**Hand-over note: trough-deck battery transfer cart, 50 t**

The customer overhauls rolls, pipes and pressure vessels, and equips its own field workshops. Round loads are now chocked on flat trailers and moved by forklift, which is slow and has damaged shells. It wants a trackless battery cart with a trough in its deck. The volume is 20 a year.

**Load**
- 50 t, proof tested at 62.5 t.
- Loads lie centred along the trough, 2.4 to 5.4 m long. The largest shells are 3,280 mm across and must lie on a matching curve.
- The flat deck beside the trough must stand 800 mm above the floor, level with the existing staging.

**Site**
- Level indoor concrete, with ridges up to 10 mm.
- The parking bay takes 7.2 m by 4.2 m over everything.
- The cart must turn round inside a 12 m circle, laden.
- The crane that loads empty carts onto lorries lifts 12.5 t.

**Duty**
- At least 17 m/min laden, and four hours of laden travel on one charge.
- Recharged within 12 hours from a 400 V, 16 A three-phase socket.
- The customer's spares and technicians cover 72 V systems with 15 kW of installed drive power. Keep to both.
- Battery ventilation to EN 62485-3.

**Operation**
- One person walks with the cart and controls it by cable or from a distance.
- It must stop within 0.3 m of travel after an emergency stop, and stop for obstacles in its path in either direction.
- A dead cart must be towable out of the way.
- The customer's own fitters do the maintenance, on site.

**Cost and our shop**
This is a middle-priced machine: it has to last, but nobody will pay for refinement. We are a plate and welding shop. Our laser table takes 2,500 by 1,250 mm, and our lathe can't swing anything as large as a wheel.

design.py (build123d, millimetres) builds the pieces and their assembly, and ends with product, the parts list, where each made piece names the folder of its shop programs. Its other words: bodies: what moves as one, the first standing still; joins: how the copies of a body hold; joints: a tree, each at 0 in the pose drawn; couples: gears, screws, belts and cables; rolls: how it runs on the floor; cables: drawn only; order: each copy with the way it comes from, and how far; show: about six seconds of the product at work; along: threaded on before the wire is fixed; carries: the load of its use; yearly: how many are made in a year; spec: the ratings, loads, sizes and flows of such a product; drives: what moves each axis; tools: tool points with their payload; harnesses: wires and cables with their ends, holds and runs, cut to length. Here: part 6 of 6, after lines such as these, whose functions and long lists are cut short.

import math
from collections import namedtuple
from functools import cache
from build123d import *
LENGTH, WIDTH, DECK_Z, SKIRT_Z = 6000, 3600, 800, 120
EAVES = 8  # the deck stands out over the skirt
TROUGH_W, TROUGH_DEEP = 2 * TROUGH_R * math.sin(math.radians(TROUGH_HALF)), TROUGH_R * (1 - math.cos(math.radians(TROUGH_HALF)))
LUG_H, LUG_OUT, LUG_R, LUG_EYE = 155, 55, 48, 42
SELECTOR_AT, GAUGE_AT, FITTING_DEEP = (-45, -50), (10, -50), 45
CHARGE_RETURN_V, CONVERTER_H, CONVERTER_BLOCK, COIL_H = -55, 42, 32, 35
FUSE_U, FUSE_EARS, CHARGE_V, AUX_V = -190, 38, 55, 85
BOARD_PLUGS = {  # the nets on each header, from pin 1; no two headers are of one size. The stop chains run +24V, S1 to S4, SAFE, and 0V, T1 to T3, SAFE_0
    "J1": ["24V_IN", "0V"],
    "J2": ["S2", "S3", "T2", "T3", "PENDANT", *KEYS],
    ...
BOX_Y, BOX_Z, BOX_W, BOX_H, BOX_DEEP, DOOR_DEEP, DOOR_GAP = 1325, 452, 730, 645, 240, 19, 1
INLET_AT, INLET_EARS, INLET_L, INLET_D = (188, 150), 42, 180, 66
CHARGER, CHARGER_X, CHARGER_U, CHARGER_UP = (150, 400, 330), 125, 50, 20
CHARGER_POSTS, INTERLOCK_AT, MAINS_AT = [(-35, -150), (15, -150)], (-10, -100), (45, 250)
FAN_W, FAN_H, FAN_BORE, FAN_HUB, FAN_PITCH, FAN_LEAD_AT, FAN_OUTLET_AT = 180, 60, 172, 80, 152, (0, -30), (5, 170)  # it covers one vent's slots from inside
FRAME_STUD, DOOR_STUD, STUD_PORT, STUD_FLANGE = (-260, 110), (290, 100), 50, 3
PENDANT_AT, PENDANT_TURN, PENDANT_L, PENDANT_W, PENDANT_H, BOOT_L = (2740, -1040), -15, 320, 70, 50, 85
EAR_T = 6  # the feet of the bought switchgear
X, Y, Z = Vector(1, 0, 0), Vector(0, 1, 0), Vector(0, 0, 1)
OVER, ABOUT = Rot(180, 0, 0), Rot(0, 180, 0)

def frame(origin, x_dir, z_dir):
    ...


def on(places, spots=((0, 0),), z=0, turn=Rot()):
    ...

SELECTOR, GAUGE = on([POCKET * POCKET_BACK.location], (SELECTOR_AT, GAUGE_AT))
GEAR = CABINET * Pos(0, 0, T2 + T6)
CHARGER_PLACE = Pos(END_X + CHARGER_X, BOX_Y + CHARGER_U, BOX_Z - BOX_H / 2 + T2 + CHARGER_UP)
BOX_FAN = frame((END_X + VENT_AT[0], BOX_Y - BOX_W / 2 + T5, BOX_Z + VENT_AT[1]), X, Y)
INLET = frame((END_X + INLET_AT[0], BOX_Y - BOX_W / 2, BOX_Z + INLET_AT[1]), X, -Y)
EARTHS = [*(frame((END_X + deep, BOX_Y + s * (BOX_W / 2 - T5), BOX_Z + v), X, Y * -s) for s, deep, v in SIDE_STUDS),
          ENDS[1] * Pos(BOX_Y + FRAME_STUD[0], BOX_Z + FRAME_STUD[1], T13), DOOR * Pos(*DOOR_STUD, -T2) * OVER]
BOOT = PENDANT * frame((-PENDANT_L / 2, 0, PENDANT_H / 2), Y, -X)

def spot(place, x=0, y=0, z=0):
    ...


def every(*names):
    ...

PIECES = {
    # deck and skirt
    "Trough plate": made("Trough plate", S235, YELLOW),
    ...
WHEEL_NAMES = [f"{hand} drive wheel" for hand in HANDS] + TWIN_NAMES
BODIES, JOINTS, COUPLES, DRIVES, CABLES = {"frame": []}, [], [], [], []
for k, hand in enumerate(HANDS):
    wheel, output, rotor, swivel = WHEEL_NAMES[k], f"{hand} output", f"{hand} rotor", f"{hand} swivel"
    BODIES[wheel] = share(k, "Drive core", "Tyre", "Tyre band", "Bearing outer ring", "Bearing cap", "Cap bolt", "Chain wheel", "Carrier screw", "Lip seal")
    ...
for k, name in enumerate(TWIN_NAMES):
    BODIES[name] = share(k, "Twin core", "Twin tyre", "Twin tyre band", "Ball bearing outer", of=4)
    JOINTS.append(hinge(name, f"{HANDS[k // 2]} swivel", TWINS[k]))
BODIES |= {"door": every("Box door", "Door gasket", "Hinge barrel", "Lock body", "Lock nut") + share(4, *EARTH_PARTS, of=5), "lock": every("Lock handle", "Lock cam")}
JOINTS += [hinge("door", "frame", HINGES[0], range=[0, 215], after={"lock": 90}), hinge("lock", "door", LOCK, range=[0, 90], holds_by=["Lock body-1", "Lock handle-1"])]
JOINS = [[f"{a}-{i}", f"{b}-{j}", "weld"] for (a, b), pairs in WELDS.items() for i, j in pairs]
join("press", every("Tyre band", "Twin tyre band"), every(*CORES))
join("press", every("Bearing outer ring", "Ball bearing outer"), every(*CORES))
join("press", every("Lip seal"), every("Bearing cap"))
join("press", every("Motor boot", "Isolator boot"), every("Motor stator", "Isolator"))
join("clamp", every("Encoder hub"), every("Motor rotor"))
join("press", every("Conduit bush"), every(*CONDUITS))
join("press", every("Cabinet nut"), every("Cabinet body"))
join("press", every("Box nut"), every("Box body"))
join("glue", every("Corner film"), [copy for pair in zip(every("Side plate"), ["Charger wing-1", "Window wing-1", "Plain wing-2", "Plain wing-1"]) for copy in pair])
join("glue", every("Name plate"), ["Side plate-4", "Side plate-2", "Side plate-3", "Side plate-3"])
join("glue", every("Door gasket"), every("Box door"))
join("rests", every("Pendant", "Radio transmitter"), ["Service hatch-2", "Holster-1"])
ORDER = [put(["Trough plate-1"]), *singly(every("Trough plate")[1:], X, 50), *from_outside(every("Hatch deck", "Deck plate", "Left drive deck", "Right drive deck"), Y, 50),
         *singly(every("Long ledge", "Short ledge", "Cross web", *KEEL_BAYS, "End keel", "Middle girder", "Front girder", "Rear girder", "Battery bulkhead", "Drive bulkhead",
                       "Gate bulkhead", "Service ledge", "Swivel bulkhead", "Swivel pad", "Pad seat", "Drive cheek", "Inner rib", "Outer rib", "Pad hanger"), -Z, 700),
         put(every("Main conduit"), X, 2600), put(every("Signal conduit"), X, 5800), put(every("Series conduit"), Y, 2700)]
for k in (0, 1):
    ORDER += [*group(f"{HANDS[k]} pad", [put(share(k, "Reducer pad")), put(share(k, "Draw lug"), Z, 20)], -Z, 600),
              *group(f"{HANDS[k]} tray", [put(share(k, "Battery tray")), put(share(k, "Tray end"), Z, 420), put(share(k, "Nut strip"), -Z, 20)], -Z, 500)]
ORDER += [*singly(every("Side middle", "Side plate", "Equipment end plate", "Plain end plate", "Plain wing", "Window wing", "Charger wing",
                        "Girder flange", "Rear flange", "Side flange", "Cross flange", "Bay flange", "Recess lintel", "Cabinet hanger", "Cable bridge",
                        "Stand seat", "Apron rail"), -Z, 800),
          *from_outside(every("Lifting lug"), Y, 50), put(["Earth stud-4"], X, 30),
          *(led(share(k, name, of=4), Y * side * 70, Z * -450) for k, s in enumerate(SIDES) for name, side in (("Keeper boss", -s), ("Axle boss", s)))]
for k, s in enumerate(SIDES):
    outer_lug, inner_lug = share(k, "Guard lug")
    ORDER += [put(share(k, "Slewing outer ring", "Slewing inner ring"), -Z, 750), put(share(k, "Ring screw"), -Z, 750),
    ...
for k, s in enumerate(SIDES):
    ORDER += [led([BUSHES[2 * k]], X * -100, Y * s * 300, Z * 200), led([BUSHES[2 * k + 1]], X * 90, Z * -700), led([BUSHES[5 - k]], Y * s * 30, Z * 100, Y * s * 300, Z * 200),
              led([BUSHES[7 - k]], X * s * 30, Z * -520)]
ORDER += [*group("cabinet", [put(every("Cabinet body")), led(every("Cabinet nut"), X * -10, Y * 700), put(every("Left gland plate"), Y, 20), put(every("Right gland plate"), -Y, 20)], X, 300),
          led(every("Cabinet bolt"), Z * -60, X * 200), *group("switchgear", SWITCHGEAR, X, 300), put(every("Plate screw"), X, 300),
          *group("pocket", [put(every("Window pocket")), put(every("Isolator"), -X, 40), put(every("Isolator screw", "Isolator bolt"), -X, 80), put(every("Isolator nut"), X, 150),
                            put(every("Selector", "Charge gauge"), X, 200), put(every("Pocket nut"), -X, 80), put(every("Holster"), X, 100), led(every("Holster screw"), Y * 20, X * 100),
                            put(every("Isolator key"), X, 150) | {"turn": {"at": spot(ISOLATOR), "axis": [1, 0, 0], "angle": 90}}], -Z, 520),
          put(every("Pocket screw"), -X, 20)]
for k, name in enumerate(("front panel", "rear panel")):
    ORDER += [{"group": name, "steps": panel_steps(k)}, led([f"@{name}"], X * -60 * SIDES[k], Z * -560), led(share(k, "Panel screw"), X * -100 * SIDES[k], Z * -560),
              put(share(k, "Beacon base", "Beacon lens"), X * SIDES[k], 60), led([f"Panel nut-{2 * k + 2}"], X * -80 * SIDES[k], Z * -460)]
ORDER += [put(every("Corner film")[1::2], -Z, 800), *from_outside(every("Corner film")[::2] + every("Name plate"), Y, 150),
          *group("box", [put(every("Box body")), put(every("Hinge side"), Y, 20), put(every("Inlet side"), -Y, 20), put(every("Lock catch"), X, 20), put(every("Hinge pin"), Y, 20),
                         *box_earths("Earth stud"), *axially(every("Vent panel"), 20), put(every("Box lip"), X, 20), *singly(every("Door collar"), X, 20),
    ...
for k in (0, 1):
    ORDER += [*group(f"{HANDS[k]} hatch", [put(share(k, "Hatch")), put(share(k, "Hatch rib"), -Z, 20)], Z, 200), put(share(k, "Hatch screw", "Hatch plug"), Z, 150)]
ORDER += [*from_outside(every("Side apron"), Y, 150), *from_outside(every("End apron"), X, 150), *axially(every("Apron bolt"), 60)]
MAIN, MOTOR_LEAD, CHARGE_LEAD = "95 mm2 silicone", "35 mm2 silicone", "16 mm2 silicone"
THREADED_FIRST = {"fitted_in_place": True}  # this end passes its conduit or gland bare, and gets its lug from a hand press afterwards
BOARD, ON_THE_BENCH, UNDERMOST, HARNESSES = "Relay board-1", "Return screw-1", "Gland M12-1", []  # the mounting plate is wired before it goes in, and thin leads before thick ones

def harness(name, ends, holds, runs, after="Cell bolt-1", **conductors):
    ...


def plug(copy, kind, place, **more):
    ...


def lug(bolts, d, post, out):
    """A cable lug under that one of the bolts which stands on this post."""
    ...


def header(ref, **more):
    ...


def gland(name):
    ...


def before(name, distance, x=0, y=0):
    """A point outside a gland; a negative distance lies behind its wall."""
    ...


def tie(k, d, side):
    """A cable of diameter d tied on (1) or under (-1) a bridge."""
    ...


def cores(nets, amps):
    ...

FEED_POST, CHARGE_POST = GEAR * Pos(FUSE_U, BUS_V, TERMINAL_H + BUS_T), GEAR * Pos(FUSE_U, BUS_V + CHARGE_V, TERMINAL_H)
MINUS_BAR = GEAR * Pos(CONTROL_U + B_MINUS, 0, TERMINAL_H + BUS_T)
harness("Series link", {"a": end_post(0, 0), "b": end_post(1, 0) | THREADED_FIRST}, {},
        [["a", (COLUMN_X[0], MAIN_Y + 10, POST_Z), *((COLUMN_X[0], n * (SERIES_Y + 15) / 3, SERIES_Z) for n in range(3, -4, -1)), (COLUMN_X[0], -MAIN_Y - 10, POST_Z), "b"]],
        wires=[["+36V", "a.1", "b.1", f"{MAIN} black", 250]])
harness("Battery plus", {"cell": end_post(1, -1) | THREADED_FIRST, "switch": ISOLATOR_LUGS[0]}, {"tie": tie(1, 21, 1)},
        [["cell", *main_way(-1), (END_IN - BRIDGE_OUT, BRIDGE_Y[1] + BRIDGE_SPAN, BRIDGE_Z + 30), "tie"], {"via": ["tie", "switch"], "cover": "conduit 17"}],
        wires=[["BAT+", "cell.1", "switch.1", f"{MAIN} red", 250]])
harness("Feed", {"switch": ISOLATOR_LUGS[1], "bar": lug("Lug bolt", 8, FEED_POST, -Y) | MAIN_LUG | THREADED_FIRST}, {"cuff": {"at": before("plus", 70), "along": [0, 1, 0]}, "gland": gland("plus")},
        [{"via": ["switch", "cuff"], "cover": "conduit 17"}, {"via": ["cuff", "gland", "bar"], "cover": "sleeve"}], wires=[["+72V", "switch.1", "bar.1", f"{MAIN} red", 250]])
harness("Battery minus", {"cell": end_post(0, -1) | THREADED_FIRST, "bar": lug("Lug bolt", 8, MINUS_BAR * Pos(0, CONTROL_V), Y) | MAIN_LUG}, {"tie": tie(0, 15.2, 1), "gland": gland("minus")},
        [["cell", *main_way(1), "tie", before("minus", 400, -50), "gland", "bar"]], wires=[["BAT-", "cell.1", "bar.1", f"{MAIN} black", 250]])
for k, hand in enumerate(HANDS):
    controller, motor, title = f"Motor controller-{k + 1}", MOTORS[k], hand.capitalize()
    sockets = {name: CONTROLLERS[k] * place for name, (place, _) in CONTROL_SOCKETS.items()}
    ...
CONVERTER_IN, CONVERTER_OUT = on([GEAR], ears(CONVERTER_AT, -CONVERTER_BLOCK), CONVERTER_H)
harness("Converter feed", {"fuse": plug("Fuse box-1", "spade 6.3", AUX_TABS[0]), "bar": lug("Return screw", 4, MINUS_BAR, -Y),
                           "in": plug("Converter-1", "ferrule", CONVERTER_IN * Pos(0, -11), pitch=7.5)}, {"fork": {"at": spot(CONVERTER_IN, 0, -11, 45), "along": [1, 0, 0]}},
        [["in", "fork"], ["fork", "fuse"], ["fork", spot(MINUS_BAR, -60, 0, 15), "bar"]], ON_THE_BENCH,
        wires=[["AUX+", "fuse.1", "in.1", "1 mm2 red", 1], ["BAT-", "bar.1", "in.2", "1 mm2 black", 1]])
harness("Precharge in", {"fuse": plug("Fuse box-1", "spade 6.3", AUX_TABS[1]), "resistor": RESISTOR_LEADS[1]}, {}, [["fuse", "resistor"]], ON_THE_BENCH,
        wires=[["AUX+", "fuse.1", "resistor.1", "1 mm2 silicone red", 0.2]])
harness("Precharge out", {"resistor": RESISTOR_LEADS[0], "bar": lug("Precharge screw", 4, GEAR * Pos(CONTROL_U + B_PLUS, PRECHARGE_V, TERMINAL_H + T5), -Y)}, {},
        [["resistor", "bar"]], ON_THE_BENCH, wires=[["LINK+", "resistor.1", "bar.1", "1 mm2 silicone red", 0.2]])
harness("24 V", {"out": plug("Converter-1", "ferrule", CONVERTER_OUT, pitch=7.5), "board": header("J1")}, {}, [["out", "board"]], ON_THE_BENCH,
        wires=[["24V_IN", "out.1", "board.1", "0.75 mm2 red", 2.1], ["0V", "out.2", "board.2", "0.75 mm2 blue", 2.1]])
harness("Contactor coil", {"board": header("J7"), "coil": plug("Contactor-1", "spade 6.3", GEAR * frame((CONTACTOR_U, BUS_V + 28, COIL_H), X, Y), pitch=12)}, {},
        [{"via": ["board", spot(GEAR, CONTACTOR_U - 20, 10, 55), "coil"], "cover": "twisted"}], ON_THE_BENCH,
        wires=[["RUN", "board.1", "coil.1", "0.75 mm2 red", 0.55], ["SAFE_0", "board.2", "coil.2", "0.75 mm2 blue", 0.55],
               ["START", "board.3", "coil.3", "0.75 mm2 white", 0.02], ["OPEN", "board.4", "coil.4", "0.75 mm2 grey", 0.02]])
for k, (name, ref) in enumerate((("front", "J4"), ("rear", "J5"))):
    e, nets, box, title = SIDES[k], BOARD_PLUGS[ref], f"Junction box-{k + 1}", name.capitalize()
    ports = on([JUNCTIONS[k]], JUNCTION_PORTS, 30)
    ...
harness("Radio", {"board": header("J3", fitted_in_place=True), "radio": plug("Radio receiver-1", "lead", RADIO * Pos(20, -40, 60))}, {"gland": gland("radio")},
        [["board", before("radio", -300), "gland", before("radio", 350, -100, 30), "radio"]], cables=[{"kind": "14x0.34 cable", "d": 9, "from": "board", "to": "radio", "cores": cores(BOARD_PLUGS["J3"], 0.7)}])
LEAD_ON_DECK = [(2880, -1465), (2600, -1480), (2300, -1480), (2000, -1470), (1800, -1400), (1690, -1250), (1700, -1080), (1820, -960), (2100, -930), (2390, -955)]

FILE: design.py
harness("Pendant", {"board": header("J2", fitted_in_place=True), "pendant": plug("Pendant boot-1", "lead", BOOT * Pos(0, 0, BOOT_L))},
        {"gland": gland("pendant"), "tie": tie(1, 9.2, -1), "pocket": gland("pocket")},
        [["board", "gland", "tie", before("pocket", -60, 50), "pocket"],
         ["pocket", before("pocket", 120, 0, 10), before("pocket", 175, -5, 110), before("pocket", 185, -15, 400), before("pocket", 180, -20, 500),
          *((x, y, DECK_Z + 5) for x, y in LEAD_ON_DECK), "pendant"]], "Pendant-1",
        cables=[{"kind": "12x0.5 white cable", "d": 9, "from": "board", "to": "pendant", "cores": cores(BOARD_PLUGS["J2"], 0.7)}])

harness("Selector", {"board": header("J10", fitted_in_place=True), "feed": plug("Converter-1", "ferrule", CONVERTER_IN * Pos(0, 11), pitch=7.5),
                     **{name: plug(copy, "lead", place * Pos(0, 0, -FITTING_DEEP) * OVER) for name, copy, place in (("key", "Selector-1", SELECTOR), ("gauge", "Charge gauge-1", GAUGE))}},
        {"fan": {"at": before("selector", -35), "along": [0, 1, 0]}, "gland": gland("selector"), "fork": {"at": spot(GAUGE, 70, 0, -FITTING_DEEP - 50), "along": [0, 1, 0]}},
        [["board", "fan"], ["feed", "fan"], {"via": ["fan", "gland", "fork"], "cover": "sleeve"}, ["fork", "key"], ["fork", "gauge"]],
        wires=[*([net, f"board.{pin}", f"key.{pin}", f"0.75 mm2 {colour}", amps] for net, pin, _, colour, amps in cores(BOARD_PLUGS["J10"], 0.7)),
               ["AUX+", "feed.1", "gauge.1", "0.75 mm2 red", 0.02], ["BAT-", "feed.2", "gauge.2", "0.75 mm2 black", 0.02]])
CHARGER_TOP = CHARGER_PLACE * Pos(0, 0, CHARGER[2])
harness("Charging lead",
        {**{name: lug("Charger bolt", 8, post, -Y) for name, post in zip(("plus", "minus"), on([CHARGER_TOP], CHARGER_POSTS, 12))},
         "lock": plug("Charger-1", "Mini-Fit 2x1", CHARGER_TOP * Pos(*INTERLOCK_AT)), "fuse": lug("Lug bolt", 8, CHARGE_POST, Y) | THREADED_FIRST,
         "bar": lug("Charge screw", 6, MINUS_BAR * Pos(0, CHARGE_RETURN_V), Y) | THREADED_FIRST, "board": header("J6", fitted_in_place=True)},
        {"fork": {"at": before("box out", -80), "along": [0, 1, 0]}, "out": gland("box out"), "entry": gland("entry"), "tie": tie(0, 15, -1), "gland": gland("charge"),
         "fan": {"at": before("charge", -60), "along": [0, 1, 0]}},
        [["plus", "fork"], ["minus", "fork"], ["lock", "fork"],
         {"via": ["fork", "out", before("box out", 105, 15, -110), before("entry", 105, -25, 90), "entry", before("entry", -120, -70, 20), "tie", before("charge", 400, -60, -30), "gland", "fan"], "cover": "sleeve"},
         ["fan", "bar"], ["fan", "fuse"], ["fan", spot(GEAR, FUSE_U, 30, 150), "board"]],
        wires=[["CHARGE+", "plus.1", "fuse.1", f"{CHARGE_LEAD} red", 60], ["BAT-", "minus.1", "bar.1", f"{CHARGE_LEAD} black", 60],
               ["S3", "board.1", "lock.1", "0.5 mm2 red", 0.7], ["S4", "board.4", "lock.2", "0.5 mm2 white", 0.7]])
MAINS_BLOCK = CHARGER_PLACE * frame((MAINS_AT[0], -CHARGER[1] / 2, MAINS_AT[1]), X, -Y)
harness("Mains", {"inlet": plug("Mains inlet-1", "lead", INLET * frame((0, -INLET_L / 2, INLET_D / 2 + EAR_T), X, -Y)), "charger": plug("Charger-1", "ferrule", MAINS_BLOCK, pitch=8)},
        {"gland": gland("mains")}, [["inlet", before("mains", 85, 0, 35), "gland", "charger"]],
        cables=[{"kind": "4x1.5 cable 600 V", "d": 9, "from": "inlet", "to": "charger",
                 "cores": [[net, str(k), str(k), colour, amps] for k, (net, colour, amps) in enumerate((("L1", "brown", 9), ("L2", "black", 9), ("L3", "grey", 9), ("PE", "green-yellow", 0)), 1)]}])
harness("Box fan", {"charger": plug("Charger-1", "ferrule", CHARGER_PLACE * frame((FAN_OUTLET_AT[0], -CHARGER[1] / 2, FAN_OUTLET_AT[1]), X, -Y), pitch=8),
                    "fan": plug("Box fan-1", "lead", BOX_FAN * Pos(*FAN_LEAD_AT, FAN_H))}, {}, [["charger", "fan"]],
        cables=[{"kind": "3x0.75 cable 600 V", "d": 6, "from": "charger", "to": "fan",
                 "cores": [["FAN_L1", "1", "1", "brown", 0.15], ["FAN_L2", "2", "2", "black", 0.15], ["PE", "3", "3", "green-yellow", 0]]}])
EARTH_WIRE = "2.5 mm2 flex green-yellow"
EARTH_TAGS = [lug("Earth stud", 6, place, out) for place, out in zip(on(EARTHS, z=STUD_FLANGE), (-Z, Z, -Z, Z, -Z))]
harness("Earth", {"charger": plug("Charger-1", "ferrule", MAINS_BLOCK * Pos(-35, 0)), "stud": EARTH_TAGS[0]}, {}, [["charger", "stud"]], wires=[["PE", "charger.1", "stud.1", EARTH_WIRE]])
harness("Frame bond", {"box": EARTH_TAGS[1], "frame": EARTH_TAGS[3]}, {}, [["box", "frame"]], "Box bolt-1", wires=[["PE", "box.1", "frame.1", EARTH_WIRE]])
harness("Door bond", {"box": EARTH_TAGS[2], "door": EARTH_TAGS[4]}, {}, [["box", "door"]], "@door", wires=[["PE", "box.1", "door.1", EARTH_WIRE]])
product = {
    "name": "Trough-deck battery transfer cart, 50 t",
    "yearly": 20,
    "pieces": PIECES,
    "bodies": BODIES,
    "joins": JOINS,
    "joints": JOINTS,
    "couples": COUPLES,
    "drives": DRIVES,
    "rolls": {"along": [1, 0, 0], "wheels": [list(pair) for pair in zip(WHEEL_NAMES, every("Tyre", "Twin tyre"))]},
    "tools": [{"on": "Trough plate-3", "at": [0, 0, DECK_Z - TROUGH_DEEP], "payload_kg": 50000}],
    "carries": [{"on": every("Trough plate"), "newtons": 490500}],
    "cables": CABLES,
    "order": ORDER,
    "harnesses": HARNESSES,
    "show": [{"move": {"roll": -900}, "seconds": 2.8}, {"move": {"roll": -600, "left swivel": 180, "right swivel": -180}, "seconds": 1.4}, {"move": {"roll": 0}, "seconds": 1.9}],
    "spec": {"size": [LENGTH + BOX_DEEP + DOOR_DEEP, WIDTH + 2 * (LUG_OUT + LUG_R - EAVES), None],
             "grams": 9500000,
             "volts": 72, "watts": 15000},
}
